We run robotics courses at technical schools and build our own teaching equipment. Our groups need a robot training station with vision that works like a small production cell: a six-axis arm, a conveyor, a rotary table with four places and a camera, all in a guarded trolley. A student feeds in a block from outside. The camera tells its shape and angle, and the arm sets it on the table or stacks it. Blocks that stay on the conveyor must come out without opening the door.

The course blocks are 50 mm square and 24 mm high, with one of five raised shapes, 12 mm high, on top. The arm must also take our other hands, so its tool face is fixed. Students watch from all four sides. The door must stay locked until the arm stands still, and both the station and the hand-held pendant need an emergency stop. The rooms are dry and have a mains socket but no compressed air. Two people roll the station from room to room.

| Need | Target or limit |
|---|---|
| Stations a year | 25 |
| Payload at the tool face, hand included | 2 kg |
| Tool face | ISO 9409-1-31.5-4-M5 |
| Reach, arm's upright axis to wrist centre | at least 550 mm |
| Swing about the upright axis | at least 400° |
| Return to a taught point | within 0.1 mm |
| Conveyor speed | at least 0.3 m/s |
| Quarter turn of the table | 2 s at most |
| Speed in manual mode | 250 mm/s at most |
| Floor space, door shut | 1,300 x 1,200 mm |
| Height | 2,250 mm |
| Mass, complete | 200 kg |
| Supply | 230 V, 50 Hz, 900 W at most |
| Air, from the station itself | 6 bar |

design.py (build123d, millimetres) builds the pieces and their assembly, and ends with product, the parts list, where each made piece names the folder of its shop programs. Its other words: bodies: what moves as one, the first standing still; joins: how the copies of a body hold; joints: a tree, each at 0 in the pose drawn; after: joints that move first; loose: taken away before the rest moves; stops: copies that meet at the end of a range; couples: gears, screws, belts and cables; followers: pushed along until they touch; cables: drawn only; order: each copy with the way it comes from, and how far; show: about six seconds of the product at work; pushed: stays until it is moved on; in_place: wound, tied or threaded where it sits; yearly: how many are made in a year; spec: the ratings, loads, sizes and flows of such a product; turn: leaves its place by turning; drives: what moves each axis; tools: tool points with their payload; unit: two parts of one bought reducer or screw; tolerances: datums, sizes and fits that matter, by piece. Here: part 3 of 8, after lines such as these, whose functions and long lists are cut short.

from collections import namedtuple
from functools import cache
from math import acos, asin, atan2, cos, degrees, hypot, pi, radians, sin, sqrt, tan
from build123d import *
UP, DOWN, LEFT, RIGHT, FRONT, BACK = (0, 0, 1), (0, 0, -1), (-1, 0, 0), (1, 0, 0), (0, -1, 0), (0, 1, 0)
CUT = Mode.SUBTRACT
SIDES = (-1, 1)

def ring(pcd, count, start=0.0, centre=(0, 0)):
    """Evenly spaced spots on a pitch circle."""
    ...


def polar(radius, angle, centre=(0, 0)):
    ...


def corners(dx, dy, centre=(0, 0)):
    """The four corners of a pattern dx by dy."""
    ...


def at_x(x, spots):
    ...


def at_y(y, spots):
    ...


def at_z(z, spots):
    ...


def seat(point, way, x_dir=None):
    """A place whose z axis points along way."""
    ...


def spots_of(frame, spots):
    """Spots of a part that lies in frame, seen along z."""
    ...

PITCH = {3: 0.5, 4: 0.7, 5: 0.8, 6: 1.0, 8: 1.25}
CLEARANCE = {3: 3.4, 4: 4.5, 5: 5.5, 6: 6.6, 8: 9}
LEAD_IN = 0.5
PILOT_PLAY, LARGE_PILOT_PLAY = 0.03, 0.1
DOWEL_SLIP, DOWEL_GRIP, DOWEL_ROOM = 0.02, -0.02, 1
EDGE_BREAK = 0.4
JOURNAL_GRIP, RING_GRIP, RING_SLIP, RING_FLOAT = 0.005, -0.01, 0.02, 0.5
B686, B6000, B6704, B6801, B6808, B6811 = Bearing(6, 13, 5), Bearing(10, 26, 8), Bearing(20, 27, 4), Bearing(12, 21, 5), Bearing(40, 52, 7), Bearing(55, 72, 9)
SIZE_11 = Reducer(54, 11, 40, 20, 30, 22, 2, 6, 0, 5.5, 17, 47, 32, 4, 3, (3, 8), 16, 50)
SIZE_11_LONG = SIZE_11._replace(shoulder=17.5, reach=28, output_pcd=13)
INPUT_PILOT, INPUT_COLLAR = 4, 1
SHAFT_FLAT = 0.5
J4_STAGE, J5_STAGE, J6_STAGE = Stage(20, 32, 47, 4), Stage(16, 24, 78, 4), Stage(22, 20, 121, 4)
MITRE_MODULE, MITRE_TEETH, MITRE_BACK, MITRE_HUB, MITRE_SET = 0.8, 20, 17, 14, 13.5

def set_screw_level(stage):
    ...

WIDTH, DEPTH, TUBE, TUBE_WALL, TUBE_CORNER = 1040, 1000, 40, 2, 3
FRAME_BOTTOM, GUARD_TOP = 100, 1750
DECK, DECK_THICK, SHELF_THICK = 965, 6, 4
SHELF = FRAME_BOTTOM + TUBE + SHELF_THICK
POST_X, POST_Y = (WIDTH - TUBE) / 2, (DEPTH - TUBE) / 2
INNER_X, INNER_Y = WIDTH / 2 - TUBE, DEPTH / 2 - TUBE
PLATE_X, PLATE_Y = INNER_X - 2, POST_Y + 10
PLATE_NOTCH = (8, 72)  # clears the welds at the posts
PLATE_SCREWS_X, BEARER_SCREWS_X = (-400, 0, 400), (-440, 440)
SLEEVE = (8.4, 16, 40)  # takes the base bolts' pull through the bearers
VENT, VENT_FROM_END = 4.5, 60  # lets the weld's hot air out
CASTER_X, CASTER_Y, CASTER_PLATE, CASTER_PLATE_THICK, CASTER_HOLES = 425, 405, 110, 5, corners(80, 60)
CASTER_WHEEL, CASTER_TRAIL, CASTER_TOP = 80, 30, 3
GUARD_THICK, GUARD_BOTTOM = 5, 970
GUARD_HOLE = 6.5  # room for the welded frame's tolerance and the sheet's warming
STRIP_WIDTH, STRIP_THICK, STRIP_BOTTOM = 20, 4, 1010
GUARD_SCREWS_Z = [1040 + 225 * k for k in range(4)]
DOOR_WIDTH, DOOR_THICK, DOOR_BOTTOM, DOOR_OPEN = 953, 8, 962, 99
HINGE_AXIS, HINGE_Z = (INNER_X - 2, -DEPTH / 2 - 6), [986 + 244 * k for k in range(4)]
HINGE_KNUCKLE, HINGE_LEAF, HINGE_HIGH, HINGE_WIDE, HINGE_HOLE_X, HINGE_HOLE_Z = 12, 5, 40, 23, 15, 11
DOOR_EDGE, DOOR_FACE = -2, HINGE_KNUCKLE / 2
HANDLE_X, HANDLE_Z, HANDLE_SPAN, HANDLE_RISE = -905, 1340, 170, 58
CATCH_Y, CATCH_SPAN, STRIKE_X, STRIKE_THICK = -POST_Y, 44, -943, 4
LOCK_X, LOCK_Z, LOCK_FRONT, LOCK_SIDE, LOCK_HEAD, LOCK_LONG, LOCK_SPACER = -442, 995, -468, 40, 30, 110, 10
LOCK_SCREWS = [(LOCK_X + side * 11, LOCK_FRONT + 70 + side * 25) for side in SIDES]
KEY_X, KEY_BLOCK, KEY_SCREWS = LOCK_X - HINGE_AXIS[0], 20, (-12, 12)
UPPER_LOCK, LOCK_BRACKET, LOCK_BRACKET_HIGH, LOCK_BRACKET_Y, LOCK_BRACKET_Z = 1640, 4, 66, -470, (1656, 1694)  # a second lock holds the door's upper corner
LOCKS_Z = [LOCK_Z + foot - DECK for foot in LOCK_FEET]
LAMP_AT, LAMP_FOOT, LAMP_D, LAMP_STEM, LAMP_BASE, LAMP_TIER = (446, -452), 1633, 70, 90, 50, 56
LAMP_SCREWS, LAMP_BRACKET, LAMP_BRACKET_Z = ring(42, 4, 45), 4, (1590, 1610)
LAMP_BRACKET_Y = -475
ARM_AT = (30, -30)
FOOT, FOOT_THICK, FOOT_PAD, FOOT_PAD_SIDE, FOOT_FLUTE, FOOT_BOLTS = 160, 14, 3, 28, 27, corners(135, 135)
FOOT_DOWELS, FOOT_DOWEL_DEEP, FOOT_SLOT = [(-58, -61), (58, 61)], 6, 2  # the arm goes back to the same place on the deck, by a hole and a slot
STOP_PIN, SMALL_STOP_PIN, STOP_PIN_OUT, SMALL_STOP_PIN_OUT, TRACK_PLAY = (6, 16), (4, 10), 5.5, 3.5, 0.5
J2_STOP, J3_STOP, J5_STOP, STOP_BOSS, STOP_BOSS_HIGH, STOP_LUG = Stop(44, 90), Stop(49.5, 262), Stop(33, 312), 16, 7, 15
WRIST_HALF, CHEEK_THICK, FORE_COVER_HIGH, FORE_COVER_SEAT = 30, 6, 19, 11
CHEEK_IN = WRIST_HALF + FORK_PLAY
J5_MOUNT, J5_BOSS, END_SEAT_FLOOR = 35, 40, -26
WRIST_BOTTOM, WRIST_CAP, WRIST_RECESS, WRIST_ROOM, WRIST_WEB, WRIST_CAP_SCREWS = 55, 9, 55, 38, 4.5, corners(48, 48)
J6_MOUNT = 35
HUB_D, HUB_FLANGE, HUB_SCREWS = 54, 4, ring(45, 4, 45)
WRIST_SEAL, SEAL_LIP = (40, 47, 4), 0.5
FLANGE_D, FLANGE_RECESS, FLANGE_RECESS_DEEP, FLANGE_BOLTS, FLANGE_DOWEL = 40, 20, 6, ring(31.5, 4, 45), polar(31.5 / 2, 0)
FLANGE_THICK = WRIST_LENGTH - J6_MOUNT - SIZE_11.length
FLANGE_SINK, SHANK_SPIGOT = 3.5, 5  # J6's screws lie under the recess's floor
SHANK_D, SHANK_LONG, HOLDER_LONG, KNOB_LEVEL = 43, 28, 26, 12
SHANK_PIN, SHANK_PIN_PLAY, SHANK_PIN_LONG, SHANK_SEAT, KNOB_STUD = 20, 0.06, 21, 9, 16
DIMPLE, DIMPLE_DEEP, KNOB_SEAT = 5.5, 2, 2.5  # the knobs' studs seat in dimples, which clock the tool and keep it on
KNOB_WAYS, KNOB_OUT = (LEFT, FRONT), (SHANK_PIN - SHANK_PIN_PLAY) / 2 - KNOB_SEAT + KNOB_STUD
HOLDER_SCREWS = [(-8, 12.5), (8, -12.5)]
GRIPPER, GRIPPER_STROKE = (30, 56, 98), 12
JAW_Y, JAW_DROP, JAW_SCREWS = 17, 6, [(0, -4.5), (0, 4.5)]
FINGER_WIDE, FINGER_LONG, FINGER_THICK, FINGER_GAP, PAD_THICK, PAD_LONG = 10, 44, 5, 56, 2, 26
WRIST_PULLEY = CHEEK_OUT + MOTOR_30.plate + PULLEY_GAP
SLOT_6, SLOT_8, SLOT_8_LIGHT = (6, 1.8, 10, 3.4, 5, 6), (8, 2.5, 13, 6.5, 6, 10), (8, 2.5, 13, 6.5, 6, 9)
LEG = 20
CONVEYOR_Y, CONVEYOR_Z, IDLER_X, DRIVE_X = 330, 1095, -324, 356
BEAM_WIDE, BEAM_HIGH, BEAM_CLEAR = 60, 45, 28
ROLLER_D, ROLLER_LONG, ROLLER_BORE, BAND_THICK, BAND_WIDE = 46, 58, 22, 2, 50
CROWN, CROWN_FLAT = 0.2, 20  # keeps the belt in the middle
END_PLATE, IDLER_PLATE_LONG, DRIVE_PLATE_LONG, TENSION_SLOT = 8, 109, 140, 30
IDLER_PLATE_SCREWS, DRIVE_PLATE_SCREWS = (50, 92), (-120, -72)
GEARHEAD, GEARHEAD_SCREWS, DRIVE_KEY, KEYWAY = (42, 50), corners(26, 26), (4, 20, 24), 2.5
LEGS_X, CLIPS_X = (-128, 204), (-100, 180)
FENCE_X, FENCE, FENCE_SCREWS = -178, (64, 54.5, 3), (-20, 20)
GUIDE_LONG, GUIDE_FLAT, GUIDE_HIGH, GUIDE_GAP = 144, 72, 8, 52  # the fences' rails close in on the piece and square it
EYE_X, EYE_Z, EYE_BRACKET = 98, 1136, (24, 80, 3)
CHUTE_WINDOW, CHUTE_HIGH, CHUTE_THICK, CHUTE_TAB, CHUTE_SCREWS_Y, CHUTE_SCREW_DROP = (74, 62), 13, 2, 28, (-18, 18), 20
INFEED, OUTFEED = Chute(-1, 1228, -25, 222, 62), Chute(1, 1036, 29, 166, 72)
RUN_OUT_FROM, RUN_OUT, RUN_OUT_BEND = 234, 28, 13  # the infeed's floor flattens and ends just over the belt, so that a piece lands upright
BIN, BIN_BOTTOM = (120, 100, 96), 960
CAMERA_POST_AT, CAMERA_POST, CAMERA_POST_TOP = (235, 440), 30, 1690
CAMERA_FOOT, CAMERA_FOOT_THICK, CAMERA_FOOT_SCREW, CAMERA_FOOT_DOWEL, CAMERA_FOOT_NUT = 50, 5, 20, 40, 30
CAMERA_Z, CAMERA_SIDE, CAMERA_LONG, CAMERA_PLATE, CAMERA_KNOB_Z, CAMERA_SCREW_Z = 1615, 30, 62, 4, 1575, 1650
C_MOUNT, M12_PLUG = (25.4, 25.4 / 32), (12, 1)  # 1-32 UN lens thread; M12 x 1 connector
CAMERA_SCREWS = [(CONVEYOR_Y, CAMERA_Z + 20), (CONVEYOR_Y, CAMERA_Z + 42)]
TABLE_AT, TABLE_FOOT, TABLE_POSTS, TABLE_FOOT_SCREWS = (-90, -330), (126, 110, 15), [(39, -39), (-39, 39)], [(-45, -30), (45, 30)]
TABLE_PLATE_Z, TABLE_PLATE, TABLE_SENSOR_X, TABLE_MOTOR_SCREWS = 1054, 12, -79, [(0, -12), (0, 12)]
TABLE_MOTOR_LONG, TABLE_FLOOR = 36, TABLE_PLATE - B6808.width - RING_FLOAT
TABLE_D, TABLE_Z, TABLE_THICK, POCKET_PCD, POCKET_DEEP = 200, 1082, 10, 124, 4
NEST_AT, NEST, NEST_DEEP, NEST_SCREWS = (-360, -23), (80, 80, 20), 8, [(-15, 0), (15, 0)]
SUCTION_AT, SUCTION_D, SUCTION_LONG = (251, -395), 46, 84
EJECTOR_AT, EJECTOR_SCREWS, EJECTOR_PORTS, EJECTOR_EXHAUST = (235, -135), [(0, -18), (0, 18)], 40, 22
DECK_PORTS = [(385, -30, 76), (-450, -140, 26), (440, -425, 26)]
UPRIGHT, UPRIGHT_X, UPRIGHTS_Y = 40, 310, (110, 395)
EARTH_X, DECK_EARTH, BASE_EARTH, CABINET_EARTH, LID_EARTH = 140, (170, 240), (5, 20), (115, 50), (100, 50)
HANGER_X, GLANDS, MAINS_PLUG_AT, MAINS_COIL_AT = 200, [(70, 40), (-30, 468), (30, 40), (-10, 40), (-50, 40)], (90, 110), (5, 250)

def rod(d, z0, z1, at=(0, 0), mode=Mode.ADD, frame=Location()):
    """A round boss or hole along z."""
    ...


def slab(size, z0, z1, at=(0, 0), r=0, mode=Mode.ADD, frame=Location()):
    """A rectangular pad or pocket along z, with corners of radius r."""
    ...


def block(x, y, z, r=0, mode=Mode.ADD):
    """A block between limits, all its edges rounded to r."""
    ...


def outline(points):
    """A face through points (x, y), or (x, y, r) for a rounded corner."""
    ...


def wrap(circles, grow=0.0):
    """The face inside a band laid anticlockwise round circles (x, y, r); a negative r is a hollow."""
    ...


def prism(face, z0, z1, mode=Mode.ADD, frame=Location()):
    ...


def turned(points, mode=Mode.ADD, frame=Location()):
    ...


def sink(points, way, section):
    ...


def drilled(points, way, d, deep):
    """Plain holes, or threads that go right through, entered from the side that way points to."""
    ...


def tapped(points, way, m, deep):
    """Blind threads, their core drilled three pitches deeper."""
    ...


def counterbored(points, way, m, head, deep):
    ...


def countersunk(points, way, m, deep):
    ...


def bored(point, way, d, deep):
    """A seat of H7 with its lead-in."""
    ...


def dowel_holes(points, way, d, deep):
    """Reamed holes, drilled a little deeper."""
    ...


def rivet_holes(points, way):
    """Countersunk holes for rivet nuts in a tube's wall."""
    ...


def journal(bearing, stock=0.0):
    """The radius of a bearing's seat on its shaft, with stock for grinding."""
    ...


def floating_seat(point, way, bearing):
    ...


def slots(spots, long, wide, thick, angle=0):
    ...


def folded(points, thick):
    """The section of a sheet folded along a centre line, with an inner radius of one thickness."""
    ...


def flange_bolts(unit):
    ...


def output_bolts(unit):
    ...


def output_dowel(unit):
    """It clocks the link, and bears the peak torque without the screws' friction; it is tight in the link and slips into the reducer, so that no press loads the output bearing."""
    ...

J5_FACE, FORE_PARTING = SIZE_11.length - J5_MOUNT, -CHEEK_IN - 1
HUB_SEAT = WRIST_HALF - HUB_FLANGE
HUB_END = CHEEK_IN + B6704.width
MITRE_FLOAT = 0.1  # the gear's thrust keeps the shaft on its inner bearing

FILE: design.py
@cache
def make_wrist_housing():
    with BuildPart() as wrist:
        with BuildSketch():
            Circle(WRIST_HALF)
            Rectangle(2 * WRIST_HALF, WRIST_BOTTOM, align=(Align.CENTER, Align.MAX))
        extrude(amount=WRIST_HALF, both=True)
        rod(WRIST_RECESS, -WRIST_HALF, SIZE_11.thick + 3.5 - J5_MOUNT, mode=CUT)
        rod(SIZE_11.nose + 1, -WRIST_HALF, J5_FACE, mode=CUT)
        bored((0, 0, J5_FACE), DOWN, SIZE_11.spigot, WRIST_WEB)
        rod(WRIST_RECESS, HUB_SEAT, WRIST_HALF, mode=CUT)
        bored((0, 0, HUB_SEAT), UP, WRIST_ROOM, HUB_SEAT - J5_FACE - WRIST_WEB)
        drilled(at_z(J5_FACE + WRIST_WEB, output_bolts(SIZE_11)), UP, CLEARANCE[3], WRIST_WEB)
        drilled(at_z(J5_FACE + WRIST_WEB, output_dowel(SIZE_11)), UP, SIZE_11.dowel[0] + DOWEL_GRIP, WRIST_WEB)
        dowel_holes(at_z(WRIST_HALF, [polar(*J5_STOP)]), UP, SMALL_STOP_PIN[0] + DOWEL_GRIP, SMALL_STOP_PIN[1] - SMALL_STOP_PIN_OUT)
        tapped(at_z(HUB_SEAT, HUB_SCREWS), UP, 3, 7)
        drilled([(0, -WRIST_BOTTOM, 0)], FRONT, WRIST_RECESS, WRIST_BOTTOM - J6_MOUNT)
        bored((0, -J6_MOUNT, 0), FRONT, SIZE_11.pilot, INPUT_PILOT + 1)
        drilled([(0, -J6_MOUNT, 0)], FRONT, 19, J6_MOUNT - 14)
        tapped(at_y(-J6_MOUNT, flange_bolts(SIZE_11)), FRONT, 3, 6)
        tapped(at_y(-WRIST_BOTTOM, WRIST_CAP_SCREWS), FRONT, 3, 7)
    return wrist.part


@cache
def make_wrist_cap():
    with BuildPart() as cap:
        slab((2 * WRIST_HALF, 2 * WRIST_HALF), -WRIST_CAP, 0, r=3)
        rod(WRIST_RECESS - 0.1, 0, 2)
        rod(SIZE_11.nose + 2, -WRIST_CAP, 2, mode=CUT)
        bored((0, 0, -WRIST_CAP), DOWN, WRIST_SEAL[1], WRIST_SEAL[2])
        counterbored(at_z(-WRIST_CAP, WRIST_CAP_SCREWS), DOWN, 3, 3, WRIST_CAP)
    return cap.part


@cache
def make_wrist_hub(stock=0.0):
    """Carries the mitre shaft inside, whose bearings slide in their seats, and the forearm's bearing outside."""
    pilot, r, collar, small, neck = (WRIST_ROOM - PILOT_PLAY) / 2, journal(B6704, stock), B6704.bore / 2 + 1, (B686.outside + RING_SLIP) / 2, B686.outside / 2 - 1
    with BuildPart() as hub:
        turned([(small + LEAD_IN, MITRE_BACK), (pilot - LEAD_IN, MITRE_BACK), (pilot, MITRE_BACK + LEAD_IN), (pilot, HUB_SEAT), (HUB_D / 2, HUB_SEAT), (HUB_D / 2, WRIST_HALF), (collar, WRIST_HALF),
                (collar, CHEEK_IN), (r, CHEEK_IN), (r, HUB_END - LEAD_IN), (r - LEAD_IN, HUB_END), (small + LEAD_IN, HUB_END), (small, HUB_END - LEAD_IN), (small, HUB_END - B686.width - MITRE_FLOAT),
                (neck, HUB_END - B686.width - MITRE_FLOAT), (neck, MITRE_BACK + B686.width), (small, MITRE_BACK + B686.width), (small, MITRE_BACK + LEAD_IN)])
        countersunk(at_z(WRIST_HALF, HUB_SCREWS), UP, 3, HUB_FLANGE)
    return hub.part


MITRE_SHAFT = (8, WRIST_PULLEY + 11.5)
MITRE_FLAT, MITRE_FLATS = 4.5, (MITRE_SET, WRIST_PULLEY + set_screw_level(J6_STAGE) - 0.5)


@cache
def make_mitre_shaft(stock=0.0):
    r, tight, (low, high) = B686.bore / 2, journal(B686, stock), MITRE_SHAFT
    with BuildPart() as shaft:
        turned([(0, low), (r - LEAD_IN, low), (r, low + LEAD_IN), (r, MITRE_BACK - 1), (tight, MITRE_BACK), (tight, HUB_END), (r + 1, HUB_END), (r + 1, WRIST_PULLEY), (r, WRIST_PULLEY), (r, high - LEAD_IN), (r - LEAD_IN, high), (0, high)])
        for z in MITRE_FLATS:
            block((r - SHAFT_FLAT, r), (-r, r), (z - MITRE_FLAT / 2, z + MITRE_FLAT / 2), mode=CUT)
    return shaft.part


@cache
def make_tool_flange():
    """ISO 9409-1-31.5-4-M5; its face is at z = 0."""
    r, recess, top = (FLANGE_D - 0.02) / 2, FLANGE_RECESS / 2, SIZE_11.spigot / 2
    with BuildPart() as flange:
        turned([(0, FLANGE_RECESS_DEEP), (recess, FLANGE_RECESS_DEEP), (recess, LEAD_IN), (recess + LEAD_IN, 0), (r - LEAD_IN, 0), (r, LEAD_IN), (r, FLANGE_THICK), (top + LEAD_IN, FLANGE_THICK),
                (top, FLANGE_THICK - LEAD_IN), (top, FLANGE_THICK - SIZE_11.rise), (0, FLANGE_THICK - SIZE_11.rise)])
        counterbored(at_z(FLANGE_RECESS_DEEP, output_bolts(SIZE_11_LONG)), DOWN, 3, FLANGE_SINK, FLANGE_THICK)
        dowel_holes(at_z(FLANGE_THICK, output_dowel(SIZE_11_LONG)), UP, SIZE_11_LONG.dowel[0] + DOWEL_GRIP, SIZE_11_LONG.dowel[1] / 2)
        drilled(at_z(0, FLANGE_BOLTS), DOWN, 5, FLANGE_THICK)
        dowel_holes(at_z(0, [FLANGE_DOWEL]), DOWN, 5 + DOWEL_SLIP, 6)
    return flange.part


@cache
def make_tool_shank():
    r, pilot, pin, tip = SHANK_D / 2, (FLANGE_RECESS - PILOT_PLAY) / 2, (SHANK_PIN - SHANK_PIN_PLAY) / 2, -SHANK_LONG - SHANK_PIN_LONG
    with BuildPart() as part:
        turned([(0, SHANK_SPIGOT), (pilot - LEAD_IN, SHANK_SPIGOT), (pilot, SHANK_SPIGOT - LEAD_IN), (pilot, 0), (r, 0), (r, -SHANK_LONG), (pin, -SHANK_LONG), (pin, tip + 1), (pin - 1, tip), (0, tip)])
        counterbored(at_z(-SHANK_LONG, FLANGE_BOLTS), DOWN, 5, SHANK_LONG - SHANK_SEAT, SHANK_LONG)
        dowel_holes(at_z(0, [FLANGE_DOWEL]), UP, 5 + DOWEL_GRIP, 5)
        for x, y, _ in KNOB_WAYS:
            sink([(x * pin, y * pin, -SHANK_LONG - KNOB_LEVEL)], (x, y, 0), [(0, 0), (DIMPLE / 2, 0), (DIMPLE / 2, -DIMPLE_DEEP), (0, -DIMPLE_DEEP - 0.3 * DIMPLE)])
    return part.part


def tool_socket(r, long):
    """The section of a tool's end that slips over the shank's pin, its mouth at z = 0."""
    return [(SHANK_PIN / 2 + LEAD_IN, 0), (r, 0), (r, -long), (0, -long), (0, -SHANK_PIN_LONG - 1), (SHANK_PIN / 2, -SHANK_PIN_LONG - 1), (SHANK_PIN / 2, -LEAD_IN)]


@cache
def make_gripper_holder():
    with BuildPart() as holder:
        turned(tool_socket(FLANGE_D / 2, HOLDER_LONG))
        counterbored(at_z(0, HOLDER_SCREWS), UP, 3, HOLDER_LONG - 5, HOLDER_LONG)
        for x, y, _ in KNOB_WAYS:
            drilled([(x * FLANGE_D / 2, y * FLANGE_D / 2, -KNOB_LEVEL)], (x, y, 0), 5, 12)
    return holder.part


@cache
def make_gripper_body():
    thick, wide, long = GRIPPER
    with BuildPart() as body:
        slab((thick, wide), -long, 0, r=3)
        prism(outline([(thick / 2 - 1, -3), (30, -4, 4), (41, -18, 6), (41, -76, 6), (30, -91, 4), (thick / 2 - 1, -92)]), -19, 19, frame=Plane.XZ.location)
        drilled(at_z(0, HOLDER_SCREWS), UP, 3, 8)
        prism(jaw_section(0.05), -wide / 2 + 1.5, wide / 2 - 1.5, CUT, Pos(0, 0, -long) * Plane.XZ.location)
        drilled([(-8, -wide / 2, -74), (-8, -wide / 2, -22)], FRONT, 6, 2)
        rod(9, 18, 27, (23, -17), frame=Plane.XZ.location)
    return body.part


def jaw_section(play):
    half = [(6 + play, -JAW_DROP), (6 + play, 4 - play), (10 + play, 4 - play), (10 + play, 9 + play)]
    return outline(half + [(-x, z) for x, z in half[::-1]])


@cache
def make_gripper_jaw():
    """Its rack reaches into the other jaw."""
    with BuildPart() as jaw:
        prism(jaw_section(0), -9, 9, frame=Plane.XZ.location)
        drilled(at_z(-JAW_DROP, JAW_SCREWS), DOWN, 3, 8)
        block((0.9, 5), (-27, -9), (4, 9))
        block((-5.4, -0.5), (-9, 9), (3.6, 9), mode=CUT)
    return jaw.part


FINGER_FACE = FINGER_GAP / 2 + PAD_THICK - JAW_Y


@cache
def make_finger():
    """Its foot is screwed under a jaw, at z = 0."""
    back = FINGER_FACE + FINGER_THICK
    with BuildPart() as finger:
        prism(outline([(-9, 0), (back, 0), (back, -FINGER_LONG, 2), (FINGER_FACE, -FINGER_LONG), (FINGER_FACE, -5, 3), (-9, -5)]), -FINGER_WIDE / 2, FINGER_WIDE / 2, frame=Plane.YZ.location)
        drilled(at_z(0, JAW_SCREWS), UP, CLEARANCE[3], 5)
    return finger.part


@cache
def make_finger_pad():
    with BuildPart() as pad:
        slab((FINGER_WIDE, PAD_LONG), 0, PAD_THICK, r=1)
    return pad.part


@cache
def make_suction_tool():
    """The spare tool: it stands on its mouth, at z = 0."""
    with BuildPart() as tool:
        turned([(SHANK_PIN / 2 + LEAD_IN, 0), (SUCTION_D / 2, 0), (SUCTION_D / 2, SUCTION_LONG - 5), (SUCTION_D / 2 - 5, SUCTION_LONG), (0, SUCTION_LONG), (0, SHANK_PIN_LONG + 1), (SHANK_PIN / 2, SHANK_PIN_LONG + 1), (SHANK_PIN / 2, LEAD_IN)])
        drilled([(SUCTION_D / 2, 0, KNOB_LEVEL)], RIGHT, 5, 15)
        tapped([(0, 0, SUCTION_LONG)], UP, 5, 8)
    return tool.part


@cache
def make_cup_fitting():
    """A brass stem with a side port for the 4 mm vacuum line."""
    with BuildPart() as fitting:
        turned([(0, -6), (2.5, -6), (2.5, 0), (5.5, 0), (5.5, 12), (3, 12), (3, 18), (1, 18), (1, 4), (0, 4)])
        rod(8, 0, 14, (0, 6), frame=Plane.YZ.location)
        drilled([(14, 0, 6)], RIGHT, 4, 14)
    return fitting.part


@cache
def make_suction_cup():
    with BuildPart() as cup:
        turned([(3, 12), (6, 12), (6, 19), (10, 26), (9, 26.5), (3, 20)])
    return cup.part


# ================================================================ trolley

def tube(length):
    """Square tube along z, about its middle."""
    slab((TUBE, TUBE), -length / 2, length / 2, r=TUBE_CORNER)
    slab((TUBE - 2 * TUBE_WALL,) * 2, -length / 2, length / 2, r=TUBE_CORNER - TUBE_WALL, mode=CUT)


def rail(length, screws=()):
    """A rail along z; its +y face lies on top in the frame, and is drilled after the frame is welded."""
    with BuildPart() as part:
        tube(length)
        drilled([(0, -TUBE / 2, length / 2 - VENT_FROM_END)], FRONT, VENT, TUBE_WALL)
        if screws:
            rivet_holes([(0, TUBE / 2, z) for z in screws], BACK)
    return part.part


@cache
def make_side_rail():
    return rail(2 * INNER_Y)


@cache
def make_cross_rail():
    return rail(2 * INNER_X)


@cache
def make_plate_rail():
    return rail(2 * INNER_X, PLATE_SCREWS_X)


@cache
def make_arm_bearer():
    with BuildPart() as bearer:
        add(rail(2 * INNER_X, BEARER_SCREWS_X))
        for z in {ARM_AT[0] + x for x, _ in FOOT_BOLTS}:
            drilled([(0, TUBE / 2, z)], BACK, CLEARANCE[8], TUBE_WALL)
            drilled([(0, -TUBE / 2, z)], FRONT, SLEEVE[1] + 0.5, TUBE_WALL)
        rivet_holes([(0, -TUBE / 2, z) for z in (-HANGER_X, EARTH_X, HANGER_X)], FRONT)
    return bearer.part


POST_MIDDLE = (GUARD_TOP + FRAME_BOTTOM) / 2
HINGE_HOLES = [z + side * HINGE_HOLE_Z for z in HINGE_Z for side in SIDES]
CATCH_HOLES = [HANDLE_Z + side * CATCH_SPAN / 2 for side in SIDES]

def post(*nuts):
    """A corner post; each row of rivet nuts is the side it faces, its offset across that side and its heights."""
    with BuildPart() as part:
        tube(GUARD_TOP - FRAME_BOTTOM)
        for way, across, heights in nuts:
            rivet_holes([(way[0] * TUBE / 2 or across, way[1] * TUBE / 2 or across, z - POST_MIDDLE) for z in heights], way)
    return part.part


@cache
def make_rear_post():
    return post()


@cache
def make_catch_post():
    return post((RIGHT, CATCH_Y + POST_Y, CATCH_HOLES), (RIGHT, LOCK_BRACKET_Y + POST_Y, LOCK_BRACKET_Z))


@cache
def make_hinge_post():
    return post((FRONT, HINGE_AXIS[0] + HINGE_HOLE_X - POST_X, HINGE_HOLES), (LEFT, LAMP_BRACKET_Y + POST_Y, LAMP_BRACKET_Z))


@cache
def make_post_cap():
    """Its ribs, which stand 0.5 over the tube's bore, are drawn pressed flat"""
    with BuildPart() as cap:
        slab((TUBE, TUBE), 0, 3, r=TUBE_CORNER)
        slab((TUBE - 2 * TUBE_WALL,) * 2, -12, 0, r=2)
        slab((TUBE - 8, TUBE - 8), -12, 0, r=1, mode=CUT)
    return cap.part


@cache
def make_guard_strip():
    """It lies along x, with its lower end at x = 0."""
    with BuildPart() as strip:
        block((0, GUARD_TOP - STRIP_BOTTOM - 4), (-STRIP_WIDTH / 2, STRIP_WIDTH / 2), (0, STRIP_THICK))
        drilled([(z - STRIP_BOTTOM, 0, STRIP_THICK) for z in GUARD_SCREWS_Z], UP, 4, STRIP_THICK)
    return strip.part


@cache
def make_caster_plate():
    with BuildPart() as plate:
        slab((CASTER_PLATE, CASTER_PLATE), 0, CASTER_PLATE_THICK, r=3)
        drilled(at_z(CASTER_PLATE_THICK, CASTER_HOLES), UP, CLEARANCE[8], CASTER_PLATE_THICK)
    return plate.part


@cache
def make_caster_top():
    """The frame's underside is at z = 0."""
    with BuildPart() as top:
        slab((100, 80), -CASTER_TOP, 0, r=8)
        turned([(0, -CASTER_TOP), (27, -CASTER_TOP), (27, -9), (7, -9), (7, -13), (12, -13), (12, -15), (0, -15)])
        drilled(at_z(0, CASTER_HOLES), UP, CLEARANCE[8], CASTER_TOP)
    return top.part


CASTER_AXLE = CASTER_WHEEL / 2 - FRAME_BOTTOM


@cache
def make_caster_fork():
    """With the pedal of its brake"""
    with BuildPart() as fork:
        turned([(7.05, -9.05), (31, -9.05), (31, -12.95), (7.05, -12.95)])
        for side in SIDES:
            prism(outline([(-22, -11), (22, -11), (CASTER_TRAIL + 11, CASTER_AXLE - 10, 8), (CASTER_TRAIL - 16, CASTER_AXLE - 10, 8)]), side * 18, side * 21, frame=Plane.XZ.location)
        prism(outline([(20, -12.5), (60, -12.5), (88, -22), (88, -25), (59, -15.5), (20, -15.5)]), -19, 19, frame=Plane.XZ.location)
        rod(8, -21, 21, (CASTER_TRAIL, CASTER_AXLE), frame=Plane.XZ.location)
        for side in SIDES:
            rod(14, side * 21, side * 23, (CASTER_TRAIL, CASTER_AXLE), frame=Plane.XZ.location)
    return fork.part


@cache
def make_caster_wheel():
    half = [(4.05, 17.9), (10, 17.9), (10, 8), (31, 8), (31, 15), (36, 15), (36, 13), (34, 13)]
    with BuildPart() as wheel:
        turned(half + [(r, -z) for r, z in half[::-1]])
    return wheel.part


@cache
def make_caster_tyre():
    with BuildPart() as tyre:
        turned([(34, -13), (36, -13), (36, -15), (CASTER_WHEEL / 2, -15, 3), (CASTER_WHEEL / 2, 15, 3), (36, 15), (36, 13), (34, 13)])
    return tyre.part


SHELF_SCREWS = [(x, side * POST_Y) for x in PLATE_SCREWS_X for side in SIDES]
BEARERS_Y = sorted({ARM_AT[1] + y for _, y in FOOT_BOLTS})
DECK_SCREWS = [(x, -POST_Y) for x in PLATE_SCREWS_X] + [(x, y) for x in BEARER_SCREWS_X for y in BEARERS_Y]
UPRIGHT_SPOTS = [(UPRIGHT_X, y) for y in UPRIGHTS_Y]
LEG_SPOTS = [(x, CONVEYOR_Y + side * (BEAM_WIDE + LEG) / 2) for x in LEGS_X for side in SIDES]
CAMERA_SLOT = CAMERA_POST_AT[0] + CAMERA_POST / 2
CAMERA_FOOT_SPOTS = [(CAMERA_SLOT + x, CAMERA_POST_AT[1]) for x in (CAMERA_FOOT_SCREW, CAMERA_FOOT_DOWEL)]
DECK_DOWELS = spots_of(Pos(*ARM_AT), FOOT_DOWELS) + CAMERA_FOOT_SPOTS[1:]


def floor_plate(plate, thick):
    slab((2 * PLATE_X, 2 * PLATE_Y), 0, thick)
    for spot in corners(2 * PLATE_X, 2 * PLATE_Y):
        slab(PLATE_NOTCH, 0, thick, spot, 3, CUT)
    chamfer(plate.faces().sort_by(Axis.Z)[-1].edges(), EDGE_BREAK)


@cache
def make_shelf():
    with BuildPart() as shelf:
        floor_plate(shelf, SHELF_THICK)
        countersunk(at_z(SHELF_THICK, SHELF_SCREWS), UP, 4, SHELF_THICK)
        drilled(at_z(SHELF_THICK, UPRIGHT_SPOTS), UP, CLEARANCE[8], SHELF_THICK)
    return shelf.part


@cache
def make_deck():
    top = DECK_THICK
    with BuildPart() as deck:
        floor_plate(deck, top)
        countersunk(at_z(top, DECK_SCREWS), UP, 4, top)
        drilled(at_z(top, spots_of(Pos(*ARM_AT), FOOT_BOLTS) + UPRIGHT_SPOTS + [CAMERA_POST_AT]), UP, CLEARANCE[8], top)
        drilled(at_z(top, LEG_SPOTS), UP, CLEARANCE[5], top)
        drilled(at_z(top, spots_of(Pos(*TABLE_AT), TABLE_FOOT_SCREWS) + CAMERA_FOOT_SPOTS[:1]), UP, 5, top)
        drilled(at_z(top, DECK_DOWELS), UP, 5 + DOWEL_GRIP, top)
        drilled(at_z(top, spots_of(Pos(*NEST_AT), NEST_SCREWS) + spots_of(Pos(*EJECTOR_AT), EJECTOR_SCREWS) + LOCK_SCREWS + [DECK_EARTH]), UP, 4, top)
        for x, y, d in DECK_PORTS:
            rod(d, 0, top, (x, y), CUT)
    return deck.part


@cache
def make_grommet(d):
    with BuildPart() as grommet:
        turned([(d / 2 - 3, -2), (d / 2 + 2, -2), (d / 2 + 2, 0), (d / 2, 0), (d / 2, DECK_THICK), (d / 2 + 3, DECK_THICK), (d / 2 + 3, DECK_THICK + 2), (d / 2 - 3, DECK_THICK + 2)])
    return grommet.part


@cache
def make_cable_hanger():
    """A loop under a bearer; the cables run along y."""
    with BuildPart() as hanger:
        block((-42, 42), (-7, 7), (0, 30))
        block((-39, 39), (-7, 7), (3, 27), mode=CUT)
        drilled([(0, 0, 3)], UP, CLEARANCE[4], 3)
        drilled([(0, 0, 30)], UP, 9, 3)
    return hanger.part


def guard_screws(half):
    return [(side * (half - STRIP_WIDTH / 2), z) for side in SIDES for z in GUARD_SCREWS_Z]


def chute_screws(chute):
    return [(CONVEYOR_Y + y, chute.z - CHUTE_SCREW_DROP) for y in CHUTE_SCREWS_Y]


def guard(half, chute=None):
    """A panel, with x along the frame's side and y the height above the floor."""
    with BuildPart() as panel:
        slab((2 * half, GUARD_TOP - GUARD_BOTTOM), 0, GUARD_THICK, (0, (GUARD_TOP + GUARD_BOTTOM) / 2), 4)
        drilled(at_z(GUARD_THICK, guard_screws(half) + (chute_screws(chute) if chute else [])), UP, GUARD_HOLE, GUARD_THICK)
        if chute:
            slab(CHUTE_WINDOW, 0, GUARD_THICK, (CONVEYOR_Y, chute.z - 6 + CHUTE_WINDOW[1] / 2), 5, CUT)
    return panel.part


@cache
def make_rear_guard():
    return guard(INNER_X)


@cache
def make_left_guard():
    return guard(INNER_Y, INFEED)


@cache
def make_right_guard():
    return guard(INNER_Y, OUTFEED)


# The door's frame has its origin on the hinge axis and the floor; shut, the door reaches toward -x.
DOOR = Pos(*HINGE_AXIS) * Rot(0, 0, DOOR_OPEN)
DOOR_INSIDE = DOOR_FACE + DOOR_THICK
HANDLE_SCREWS = [(HANDLE_X, HANDLE_Z + side * HANDLE_SPAN / 2) for side in SIDES]
STRIKE_SCREWS = [(STRIKE_X, z) for z in CATCH_HOLES]
KEY_SPOTS = [(KEY_X, level + z) for level in LOCKS_Z for z in KEY_SCREWS]
DOOR_HINGE_SPOTS = [(-HINGE_HOLE_X, z) for z in HINGE_HOLES]


@cache
def make_door():
    with BuildPart() as door:
        slab((DOOR_WIDTH, GUARD_TOP - DOOR_BOTTOM), 0, DOOR_THICK, (DOOR_EDGE - DOOR_WIDTH / 2, (GUARD_TOP + DOOR_BOTTOM) / 2), 4)
        drilled(at_z(DOOR_THICK, DOOR_HINGE_SPOTS + STRIKE_SCREWS + KEY_SPOTS), UP, CLEARANCE[4], DOOR_THICK)
        drilled(at_z(DOOR_THICK, HANDLE_SCREWS), UP, CLEARANCE[6], DOOR_THICK)
    return door.part


@cache
def make_hinge_leaf(side):
    """side 1 is the post's leaf, with the pin and the outer knuckles; side -1 the door's."""
    half, third, r = HINGE_HIGH / 2, HINGE_HIGH / 6, HINGE_KNUCKLE / 2
    with BuildPart() as leaf:
        block((side * (r + 0.3), side * HINGE_WIDE), (DOOR_FACE - HINGE_LEAF, DOOR_FACE), (-half, half))
        for z0, z1 in ((-half, -third), (third, half)) if side > 0 else ((0.05 - third, third - 0.05),):
            rod(HINGE_KNUCKLE - 0.4, z0, z1)
            block((0, side * (r + 1)), (DOOR_FACE - HINGE_LEAF, DOOR_FACE - 0.5), (z0, z1))
        rod(5 if side > 0 else 5.1, -half, half, mode=Mode.ADD if side > 0 else CUT)
        countersunk(at_y(DOOR_FACE - HINGE_LEAF, [(side * HINGE_HOLE_X, z * HINGE_HOLE_Z) for z in SIDES]), FRONT, 4, HINGE_LEAF)
    return leaf.part


@cache
def make_handle():
    """A bow that spans x and rises along z."""
    half = HANDLE_SPAN / 2
    with BuildPart() as handle:
        with BuildLine(Plane.XZ, mode=Mode.PRIVATE) as bow:
            ThreePointArc((-half - 5, -6), (0, HANDLE_RISE), (half + 5, -6))
        with BuildSketch(Plane(origin=bow.line @ 0, z_dir=bow.line % 0, x_dir=BACK)):
            Ellipse(12, 8)
        sweep(path=bow.line)
        for side in SIDES:
            turned([(0, 0), (13, 0), (11, 16, 4), (0, 16)], frame=Pos(side * half, 0))
        block((-150, 150), (-20, 20), (-30, 0), mode=CUT)
        drilled([(side * half, 0, 0) for side in SIDES], DOWN, 6, 12)
    return handle.part


@cache
def make_catch():
    """A magnet block on the post; x runs out from the post and its poles are at y = -8."""
    with BuildPart() as catch:
        block((0, 14), (-8, 8), (-15, 15))
        block((0, 3), (-6, 8), (-CATCH_SPAN / 2 - 6, CATCH_SPAN / 2 + 6))
        drilled(at_x(3, [(0, side * CATCH_SPAN / 2) for side in SIDES]), RIGHT, CLEARANCE[4], 3)
    return catch.part


@cache
def make_strike():
    with BuildPart() as strike:
        slab((16, CATCH_SPAN + 14), 0, STRIKE_THICK, r=3)
        drilled([(0, side * CATCH_SPAN / 2, STRIKE_THICK) for side in SIDES], UP, 4, STRIKE_THICK)
    return strike.part


@cache
def make_lock_spacer():
    with BuildPart() as spacer:
        slab((LOCK_SIDE, LOCK_LONG - 10), 0, LOCK_SPACER, (LOCK_X, LOCK_FRONT + LOCK_LONG / 2 + 5), 3)
        drilled(at_z(LOCK_SPACER, LOCK_SCREWS), UP, CLEARANCE[4], LOCK_SPACER)
    return spacer.part


@cache
def make_lock_bracket():
    """The upper lock's spacer lies on it at z = 0."""
    wall, t = -INNER_X, LOCK_BRACKET
    with BuildPart() as bracket:
        prism(folded([(LOCK_X + LOCK_SIDE / 2, -t / 2), (wall + t / 2, -t / 2), (wall + t / 2, LOCK_BRACKET_HIGH)], t), -LOCK_FRONT - LOCK_LONG, 8 - CATCH_Y, frame=Plane.XZ.location)
        drilled(at_z(0, LOCK_SCREWS), UP, 4, t)
        drilled([(wall + t, LOCK_BRACKET_Y, z - UPPER_LOCK) for z in LOCK_BRACKET_Z], RIGHT, CLEARANCE[4], t)
    return bracket.part


@cache
def make_lock_switch():
    with BuildPart() as switch:
        block((LOCK_X - LOCK_SIDE / 2, LOCK_X + LOCK_SIDE / 2), (LOCK_FRONT + LOCK_HEAD, LOCK_FRONT + LOCK_LONG), (0, LOCK_SIDE), 2)
        rod(16, 0, 14, frame=seat((LOCK_X, LOCK_FRONT + LOCK_LONG, LOCK_SIDE / 2), BACK))
        counterbored(at_z(LOCK_SIDE, LOCK_SCREWS), UP, 4, 6, LOCK_SIDE)
    return switch.part


@cache
def make_lock_head():
    with BuildPart() as head:
        block((LOCK_X - 18, LOCK_X + 18), (LOCK_FRONT, LOCK_FRONT + LOCK_HEAD), (2, LOCK_SIDE - 2), 2)
        block((LOCK_X - 4, LOCK_X + 4), (LOCK_FRONT, LOCK_FRONT + LOCK_HEAD - 3), (7, LOCK_SIDE - 7), mode=CUT)
    return head.part


@cache
def make_key_block():
    """The actuator's foot; z runs away from the door."""
    with BuildPart() as foot:
        block((-16, 16), (-20, 20), (0, KEY_BLOCK), 2)
        drilled([(0, y, 0) for y in KEY_SCREWS], DOWN, 4, 12)
        drilled(at_z(KEY_BLOCK, corners(18, 26)), UP, 7, 2)
    return foot.part


@cache
def make_key():
    with BuildPart() as key:
        block((-1.5, 1.5), (-10, 10), (KEY_BLOCK, KEY_BLOCK + 28))
        block((-1.5, 1.5), (-4, 4), (KEY_BLOCK + 14, KEY_BLOCK + 28), mode=CUT)
    return key.part


@cache
def make_lamp_bracket():
    """Its origin lies under the lamp's foot."""
    wall, t = INNER_X - LAMP_AT[0], LAMP_BRACKET
    with BuildPart() as bracket:
        prism(folded([(-30, -t / 2), (wall - t / 2, -t / 2), (wall - t / 2, -54)], t), -33, 33, frame=Plane.XZ.location)
        drilled(at_z(0, LAMP_SCREWS), UP, 4, t)
        drilled([(0, 0, 0)], UP, 14, t)
        drilled([(wall, LAMP_BRACKET_Y - LAMP_AT[1], z - LAMP_FOOT) for z in LAMP_BRACKET_Z], RIGHT, CLEARANCE[4], t)
    return bracket.part


@cache
def make_lamp_stem():
    top = LAMP_STEM + LAMP_BASE
    with BuildPart() as stem:
        turned([(5.5, -5), (6.9, -5), (6.9, 0), (27, 0), (27, 5), (14, 5), (10, 22), (10, LAMP_STEM), (30, LAMP_STEM, 3), (LAMP_D / 2 - 1.5, top), (5.5, top)])
        drilled(at_z(5, LAMP_SCREWS), UP, CLEARANCE[4], 5)
    return stem.part


@cache
def make_lamp_tier():
    r = LAMP_D / 2
    with BuildPart() as tier:
        turned([(0, 0), (r, 0), (r, 9), (r - 1.5, 11), (r - 1.5, LAMP_TIER), (r - 3.5, LAMP_TIER), (r - 3.5, 3), (8, 3), (8, 40), (0, 40)])
    return tier.part


@cache
def make_lamp_cap():
    with BuildPart() as cap:
        turned([(0, 0), (LAMP_D / 2 - 1, 0), (LAMP_D / 2 - 1, 8, 5), (0, 8)])
    return cap.part


# ================================================================ conveyor and camera

def profile(wide, high, slot, core, length):
    """T-slot profile along z, with a slot in the middle of each side."""
    mouth, lip, under, shoulder, floor, deep = slot
    with BuildSketch() as section:
        RectangleRounded(wide, high, 1.5)
        Circle(core / 2, mode=CUT)
        for angle, face in ((0, wide / 2), (90, high / 2), (180, wide / 2), (270, high / 2)):
            half = [(face, mouth / 2), (face - lip, mouth / 2), (face - lip, under / 2), (face - shoulder, under / 2), (face - deep, floor / 2)]
            add(Rot(0, 0, angle) * outline(half + [(x, -y) for x, y in half[::-1]]), mode=CUT)
        if min(wide, high) >= 40:
            with Locations(*corners(wide / 2 + 7, high / 2 + 7)):
                RectangleRounded(wide / 2 - 11, high / 2 - 11, 1.5, mode=CUT)
    extrude(section.sketch, length)


LEG_LONG, TABLE_POST_LONG = CONVEYOR_Z + BEAM_HIGH / 2 - DECK, TABLE_PLATE_Z - DECK - TABLE_FOOT[2]
BEAM_LONG, UPRIGHT_LONG = DRIVE_X - IDLER_X - 2 * BEAM_CLEAR, DECK - DECK_THICK - SHELF
END_THREAD = {5: 14, 8: 20}


def end_threads(m, *ends):
    for z in ends:
        drilled([(0, 0, z)], UP if z else DOWN, m, END_THREAD[m])


@cache
def make_conveyor_beam():
    with BuildPart() as beam:
        profile(BEAM_WIDE, BEAM_HIGH, SLOT_8, 10, BEAM_LONG)
    return beam.part


@cache
def make_conveyor_leg():
    with BuildPart() as leg:
        profile(LEG, LEG, SLOT_6, 5 - PITCH[5], LEG_LONG)
        end_threads(5, 0)
        drilled([(0, LEG / 2, CONVEYOR_Z - DECK)], BACK, CLEARANCE[5], LEG)
    return leg.part


@cache
def make_table_post():
    with BuildPart() as part:
        profile(LEG, LEG, SLOT_6, 5 - PITCH[5], TABLE_POST_LONG)
        end_threads(5, 0, TABLE_POST_LONG)
    return part.part


@cache
def make_camera_post():
    with BuildPart() as part:
        profile(CAMERA_POST, CAMERA_POST, SLOT_8_LIGHT, 6.8, CAMERA_POST_TOP - DECK)
        end_threads(8, 0)
    return part.part


@cache
def make_upright():
    with BuildPart() as part:
        profile(UPRIGHT, UPRIGHT, SLOT_8, 6.8, UPRIGHT_LONG)
        end_threads(8, 0, UPRIGHT_LONG)
    return part.part


def end_plate(long, screws):
    """Its round end lies about the roller's axis, and its inner face at z = 0."""
    r, way = ROLLER_D / 2, 1 if long > 0 else -1
    with BuildSketch() as sketch:
        Circle(r)
        Rectangle(abs(long), ROLLER_D, align=(Align.MIN if way > 0 else Align.MAX, Align.CENTER))
    extrude(sketch.sketch, END_PLATE)
    drilled([(x, 0, END_PLATE) for x in screws], UP, CLEARANCE[5], END_PLATE)


@cache
def make_idler_plate():
    with BuildPart() as plate:
        end_plate(IDLER_PLATE_LONG, IDLER_PLATE_SCREWS)
        slots([(TENSION_SLOT / 2 - 3, 0)], TENSION_SLOT, CLEARANCE[5] + 1, END_PLATE)
    return plate.part


def drive_plate(motor_side):
    with BuildPart() as plate:
        end_plate(-DRIVE_PLATE_LONG, DRIVE_PLATE_SCREWS)
        if motor_side:
            bored((0, 0, 0), DOWN, B6801.outside + RING_GRIP, B6801.width)
            drilled(at_z(END_PLATE, GEARHEAD_SCREWS), UP, 4, END_PLATE)
        else:
            floating_seat((0, 0, 0), DOWN, B6801)
        rod(B6801.outside - 3, 0, END_PLATE if motor_side else B6801.width + 1, mode=CUT)
    return plate.part


@cache
def make_drive_plate():
    return drive_plate(False)


@cache
def make_motor_end_plate():
    return drive_plate(True)


def crown():
    """The section of a roller's rim, from its end to its flat middle."""
    half, r = ROLLER_LONG / 2, ROLLER_D / 2 - CROWN
    return [(r - LEAD_IN, half), (r, half - LEAD_IN), (ROLLER_D / 2, CROWN_FLAT / 2)]


@cache
def make_idler_roller():
    half, seat_r = ROLLER_LONG / 2, (B6000.outside + RING_GRIP) / 2
    end = [(ROLLER_BORE / 2, half - B6000.width), (seat_r, half - B6000.width), (seat_r, half - LEAD_IN), (seat_r + LEAD_IN, half), *crown()]
    with BuildPart() as roller:
        turned(end + [(r, -z) for r, z in end[::-1]])
    return roller.part


@cache
def make_idler_axle(stock=0.0):
    half, r, shoulder = BEAM_WIDE / 2, journal(B6000, stock), ROLLER_LONG / 2 - B6000.width
    end = [(0, half), (r - LEAD_IN, half), (r, half - LEAD_IN), (r, shoulder), (B6000.bore / 2 + 1.5, shoulder)]
    with BuildPart() as axle:
        turned(end + [(x, -z) for x, z in end[::-1]])
        for side in SIDES:
            tapped([(0, 0, side * half)], (0, 0, side), 5, 10)
    return axle.part


KEY_Z = BEAM_WIDE / 2 + END_PLATE + DRIVE_KEY[2]
DRIVE_END = KEY_Z + DRIVE_KEY[1] / 2 + 4


def key_outline():
    half = (DRIVE_KEY[1] - DRIVE_KEY[0]) / 2
    return wrap([(0, -half, DRIVE_KEY[0] / 2), (0, half, DRIVE_KEY[0] / 2)])


@cache
def make_drive_roller():
    half, r, collar, near = ROLLER_LONG / 2, B6801.bore / 2, BEAM_WIDE / 2, BEAM_WIDE / 2 + B6801.width
    tight, loose = journal(B6801), r - PILOT_PLAY / 2
    end = [(tight, collar), (r + 1, collar), (r + 1, half), *crown()]
    with BuildPart() as roller:
        turned([(0, DRIVE_END), (loose - LEAD_IN, DRIVE_END), (loose, DRIVE_END - LEAD_IN), (loose, near + 1), (tight, near), *end, *[(x, -z) for x, z in end[::-1]],
                (tight, LEAD_IN - near), (tight - LEAD_IN, -near), (0, -near)])
        prism(key_outline(), r - KEYWAY, r, CUT, seat((0, 0, KEY_Z), RIGHT))
    return roller.part


@cache
def make_drive_key():
    with BuildPart() as key:
        prism(key_outline(), 0, DRIVE_KEY[0])
    return key.part


@cache
def make_conveyor_belt():
    wheels = [(IDLER_X, 0, ROLLER_D / 2), (DRIVE_X, 0, ROLLER_D / 2)]
    with BuildPart() as belt:
        with BuildSketch():
            add(wrap(wheels, BAND_THICK))
            add(wrap(wheels), mode=CUT)
        extrude(amount=BAND_WIDE / 2, both=True)
    return belt.part


@cache
def make_belt_gearmotor():
    """A right-angle gearhead round z, and its servomotor along -x."""
    side, deep = GEARHEAD
    with BuildPart() as part:
        slab((side, side), 0, deep, r=4)
        block((-side / 2 + 1, -125), (-20, 20), (8, 48), 4)
        rod(22.1, 0, deep, mode=CUT)
        rod(26, 20, 30, mode=CUT)
        counterbored(at_z(deep, GEARHEAD_SCREWS), UP, 4, 11, deep)
    return part.part


@cache
def make_belt_gear_output():
    with BuildPart() as part:
        rod(22, 1, GEARHEAD[1])
        rod(25.9, 20.05, 29.95)
        rod(B6801.bore + 0.02, 0, GEARHEAD[1], mode=CUT)
        block((0, B6801.bore / 2 + 1.8), (-2.01, 2.01), (0, GEARHEAD[1]), mode=CUT)
    return part.part


GUIDE_TOP, GUIDE_REACH = FENCE[1] - BEAM_HIGH / 2, (BEAM_WIDE - GUIDE_GAP) / 2


@cache
def make_fence():
    """A guide at the pick-up place; the beam's slot is at y = 0, and the belt lies toward -z."""
    wide, _, thick = FENCE
    plate = [(wide / 2, -BEAM_HIGH / 2, 2), (wide / 2, GUIDE_TOP - GUIDE_HIGH, 4.5), (GUIDE_LONG / 2, GUIDE_TOP - GUIDE_HIGH), (GUIDE_LONG / 2, GUIDE_TOP)]
    half = [(GUIDE_LONG / 2, 0), (GUIDE_FLAT / 2, -GUIDE_REACH)]
    with BuildPart() as fence:
        prism(outline(plate + [(-x, *rest) for x, *rest in plate[::-1]]), 0, thick)
        prism(outline(half + [(-x, z) for x, z in half[::-1]]), -GUIDE_TOP, GUIDE_HIGH - GUIDE_TOP, frame=Plane.XZ.location)
        drilled([(x, 0, thick) for x in FENCE_SCREWS], UP, CLEARANCE[5], thick)
    return fence.part


@cache
def make_eye_bracket():
    wide, high, thick = EYE_BRACKET
    with BuildPart() as bracket:
        slab((wide, high), 0, thick, (0, high / 2 - 20), 2)
        drilled([(0, 0, thick)], UP, CLEARANCE[5], thick)
        drilled([(0, EYE_Z - CONVEYOR_Z, thick)], UP, 12.5, thick)
    return bracket.part


@cache
def make_barrel_sensor():
    """M12 x 1; its face is at z = 0 and its lead leaves downward."""
    with BuildPart() as sensor:
        turned([(0, 0), (6, 0), (6, -34), (5, -34), (5, -44), (3.5, -56), (0, -56)])
    return sensor.part


@cache
def make_slot_clip(slot):
    """A cable holder that is twisted into a T-slot."""
    mouth, lip, under, shoulder, *_ = slot
    with BuildPart() as clip:
        slab((22, 16), 0, 11, r=2)
        slab((8, mouth - 0.2), -lip, 0)
        slab((8, under - 1), -min(lip + 2, shoulder), -lip)
        drilled([(11, 0, 5.5)], RIGHT, 6, 22)
    return clip.part


def chute_place(chute):
    """x runs along the chute's floor from the guard toward the belt, and z up from it."""
    return Pos(chute.side * WIDTH / 2, CONVEYOR_Y, chute.z) * Rot(0, 0, 90 + 90 * chute.side) * Rot(0, -chute.slope, 0)


def chute_tray(chute, run_out=False):
    t, half, start = CHUTE_THICK, (chute.wide - CHUTE_THICK) / 2, 12
    upright = Rot(0, chute.slope, 0)
    on_guard = lambda z: tuple((upright * Pos(t / 2, 0, z)).position)[::2]
    knee = (t / 2 - t / 2 * sin(radians(chute.slope))) / cos(radians(chute.slope))
    with BuildPart() as tray:
        prism(folded([(-half, CHUTE_HIGH), (-half, -t / 2), (half, -t / 2), (half, CHUTE_HIGH)], t), start, chute.length, frame=Plane.YZ.location)
        prism(folded([(start, -t / 2), (knee, -t / 2), on_guard(-CHUTE_TAB)], t), 4 - half, half - 4, frame=Plane.XZ.location)
        if run_out:
            prism(folded([(chute.length, -t / 2), (RUN_OUT_FROM, -t / 2), polar(RUN_OUT, RUN_OUT_BEND, (RUN_OUT_FROM, -t / 2))], t), 4 - half, half - 4, frame=Plane.XZ.location)
        for y in CHUTE_SCREWS_Y:
            rod(CLEARANCE[4], -1, t + 1, mode=CUT, frame=upright * seat((0, y, -CHUTE_SCREW_DROP), RIGHT))
    return tray.part


@cache
def make_infeed_chute():
    return chute_tray(INFEED, run_out=True)


@cache
def make_outfeed_chute():
    return chute_tray(OUTFEED)


@cache
def make_bin():
    """Its back lies on the guard, at x = 0."""
    long, wide, high = BIN
    with BuildPart() as tub:
        prism(outline([(0, 0), (long, 0), (long, high - 20), (long - 34, high), (0, high)]), -wide / 2, wide / 2, frame=Plane.XZ.location)
        block((2.5, long - 2.5), (2.5 - wide / 2, wide / 2 - 2.5), (2.5, high), mode=CUT)
        block((0, 3), (2.5 - wide / 2, wide / 2 - 2.5), (OUTFEED.z - 8 - BIN_BOTTOM, high), mode=CUT)
        drilled([(0, y, OUTFEED.z - CHUTE_SCREW_DROP - BIN_BOTTOM) for y in CHUTE_SCREWS_Y], LEFT, CLEARANCE[4], 2.5)
    return tub.part


@cache
def make_camera_foot():
    """An angle that keeps the post from turning; its corner lies along z, x runs away from the post and y up it."""
    leg, t = CAMERA_FOOT, CAMERA_FOOT_THICK
    with BuildPart() as foot:
        prism(outline([(0, 0), (leg, 0), (leg, t), (t, t), (t, leg), (0, leg)]), -CAMERA_POST / 2, CAMERA_POST / 2)
        drilled([(t, CAMERA_FOOT_NUT, 0)], RIGHT, CLEARANCE[5], t)
        drilled([(CAMERA_FOOT_SCREW, t, 0)], BACK, CLEARANCE[5], t)
        drilled([(CAMERA_FOOT_DOWEL, t, 0)], BACK, 5 + DOWEL_SLIP, t)
    return foot.part


@cache
def make_camera_plate():
    """x runs toward the back of the cell, y is the height above the floor."""
    post_y, front = CAMERA_POST_AT[1], CONVEYOR_Y - CAMERA_SIDE / 2
    with BuildPart() as plate:
        prism(outline([(front, CAMERA_Z + 8, 3), (post_y - 40, CAMERA_Z + 8, 10), (post_y - 15, CAMERA_KNOB_Z - 14, 3), (post_y + 15, CAMERA_KNOB_Z - 14, 3), (post_y + 15, CAMERA_Z + 54, 3), (front, CAMERA_Z + 54, 3)]), 0, CAMERA_PLATE)
        drilled(at_z(CAMERA_PLATE, [(post_y, CAMERA_KNOB_Z), (post_y, CAMERA_SCREW_Z)]), UP, CLEARANCE[5], CAMERA_PLATE)
        drilled(at_z(CAMERA_PLATE, CAMERA_SCREWS), UP, CLEARANCE[3], CAMERA_PLATE)
    return plate.part


@cache
def make_camera():
    with BuildPart() as camera:
        slab((CAMERA_SIDE, CAMERA_SIDE), 0, CAMERA_LONG, r=3)
        drilled([(0, 0, 0)], DOWN, C_MOUNT[0], 6)
        drilled([(0, 0, CAMERA_LONG)], UP, M12_PLUG[0], 9)
        drilled([(CAMERA_SIDE / 2, 0, z - CAMERA_Z) for _, z in CAMERA_SCREWS], RIGHT, 3, 6)
    return camera.part


@cache
def make_camera_lens():
    with BuildPart() as lens:
        turned([(0, 4), (C_MOUNT[0] / 2, 4), (C_MOUNT[0] / 2, 0), (14, 0), (14, -5), (15, -5), (15, -16), (14, -16), (14, -19), (15, -19), (15, -33), (12, -33), (10, -29), (0, -29)])
    return lens.part


@cache
def make_camera_plug():
    with BuildPart() as plug:
        turned([(0, -7), (M12_PLUG[0] / 2, -7), (M12_PLUG[0] / 2, 0), (7.5, 0), (7.5, 16), (6.5, 16), (6.5, 32), (4, 44), (0, 44)], frame=Pos(0, 0, CAMERA_LONG))
    return plug.part


# ================================================================ rotary table and workpieces

POCKETS, TABLE_PINS = ring(POCKET_PCD, 4), ring(-2 * TABLE_SENSOR_X, 4)


@cache
def make_table_foot():
    long, wide, high = TABLE_FOOT
    with BuildPart() as foot:
        slab((long, wide), 0, high, r=3)
        counterbored(at_z(0, TABLE_POSTS), DOWN, 5, 7, high)
        counterbored(at_z(high, TABLE_FOOT_SCREWS), UP, 5, 5, high)
    return foot.part


@cache
def make_table_plate():
    with BuildPart() as plate:
        prism(outline([(51, -51, 5), (51, 14, 10), (-14, 51, 10), (-51, 51, 5), (TABLE_SENSOR_X - 14, 12, 5), (TABLE_SENSOR_X - 14, -14, 5), (-30, -24, 10), (20, -51, 10)]), 0, TABLE_PLATE)
        countersunk(at_z(TABLE_PLATE, TABLE_POSTS), UP, 5, TABLE_PLATE)
        bored((0, 0, TABLE_PLATE), UP, B6808.outside + RING_SLIP, B6808.width)
        rod(B6808.outside - 4, TABLE_FLOOR, TABLE_PLATE, mode=CUT)
        countersunk(at_z(TABLE_FLOOR, TABLE_MOTOR_SCREWS), UP, 3, TABLE_FLOOR)
        drilled(at_z(TABLE_PLATE, [(0, 0), (TABLE_SENSOR_X, 0)]), UP, 12.5, TABLE_PLATE)
    return plate.part


@cache
def make_table_gearmotor():
    with BuildPart() as motor:
        turned([(3.05, 3), (6, 3), (6, 0), (18.5, 0), (18.5, -20), (17, -20), (17, -TABLE_MOTOR_LONG, 2), (0, -TABLE_MOTOR_LONG), (0, -12), (5, -12), (5, -9), (3.05, -9)])
        drilled(at_z(0, TABLE_MOTOR_SCREWS), UP, 3, 7)
    return motor.part


@cache
def make_table_shaft():
    with BuildPart() as shaft:
        turned([(0, 20), (3, 20), (3, -9.05), (4.95, -9.05), (4.95, -11.95), (0, -11.95)])
        block((3 - SHAFT_FLAT, 4), (-3, 3), (7, 20), mode=CUT)
    return shaft.part
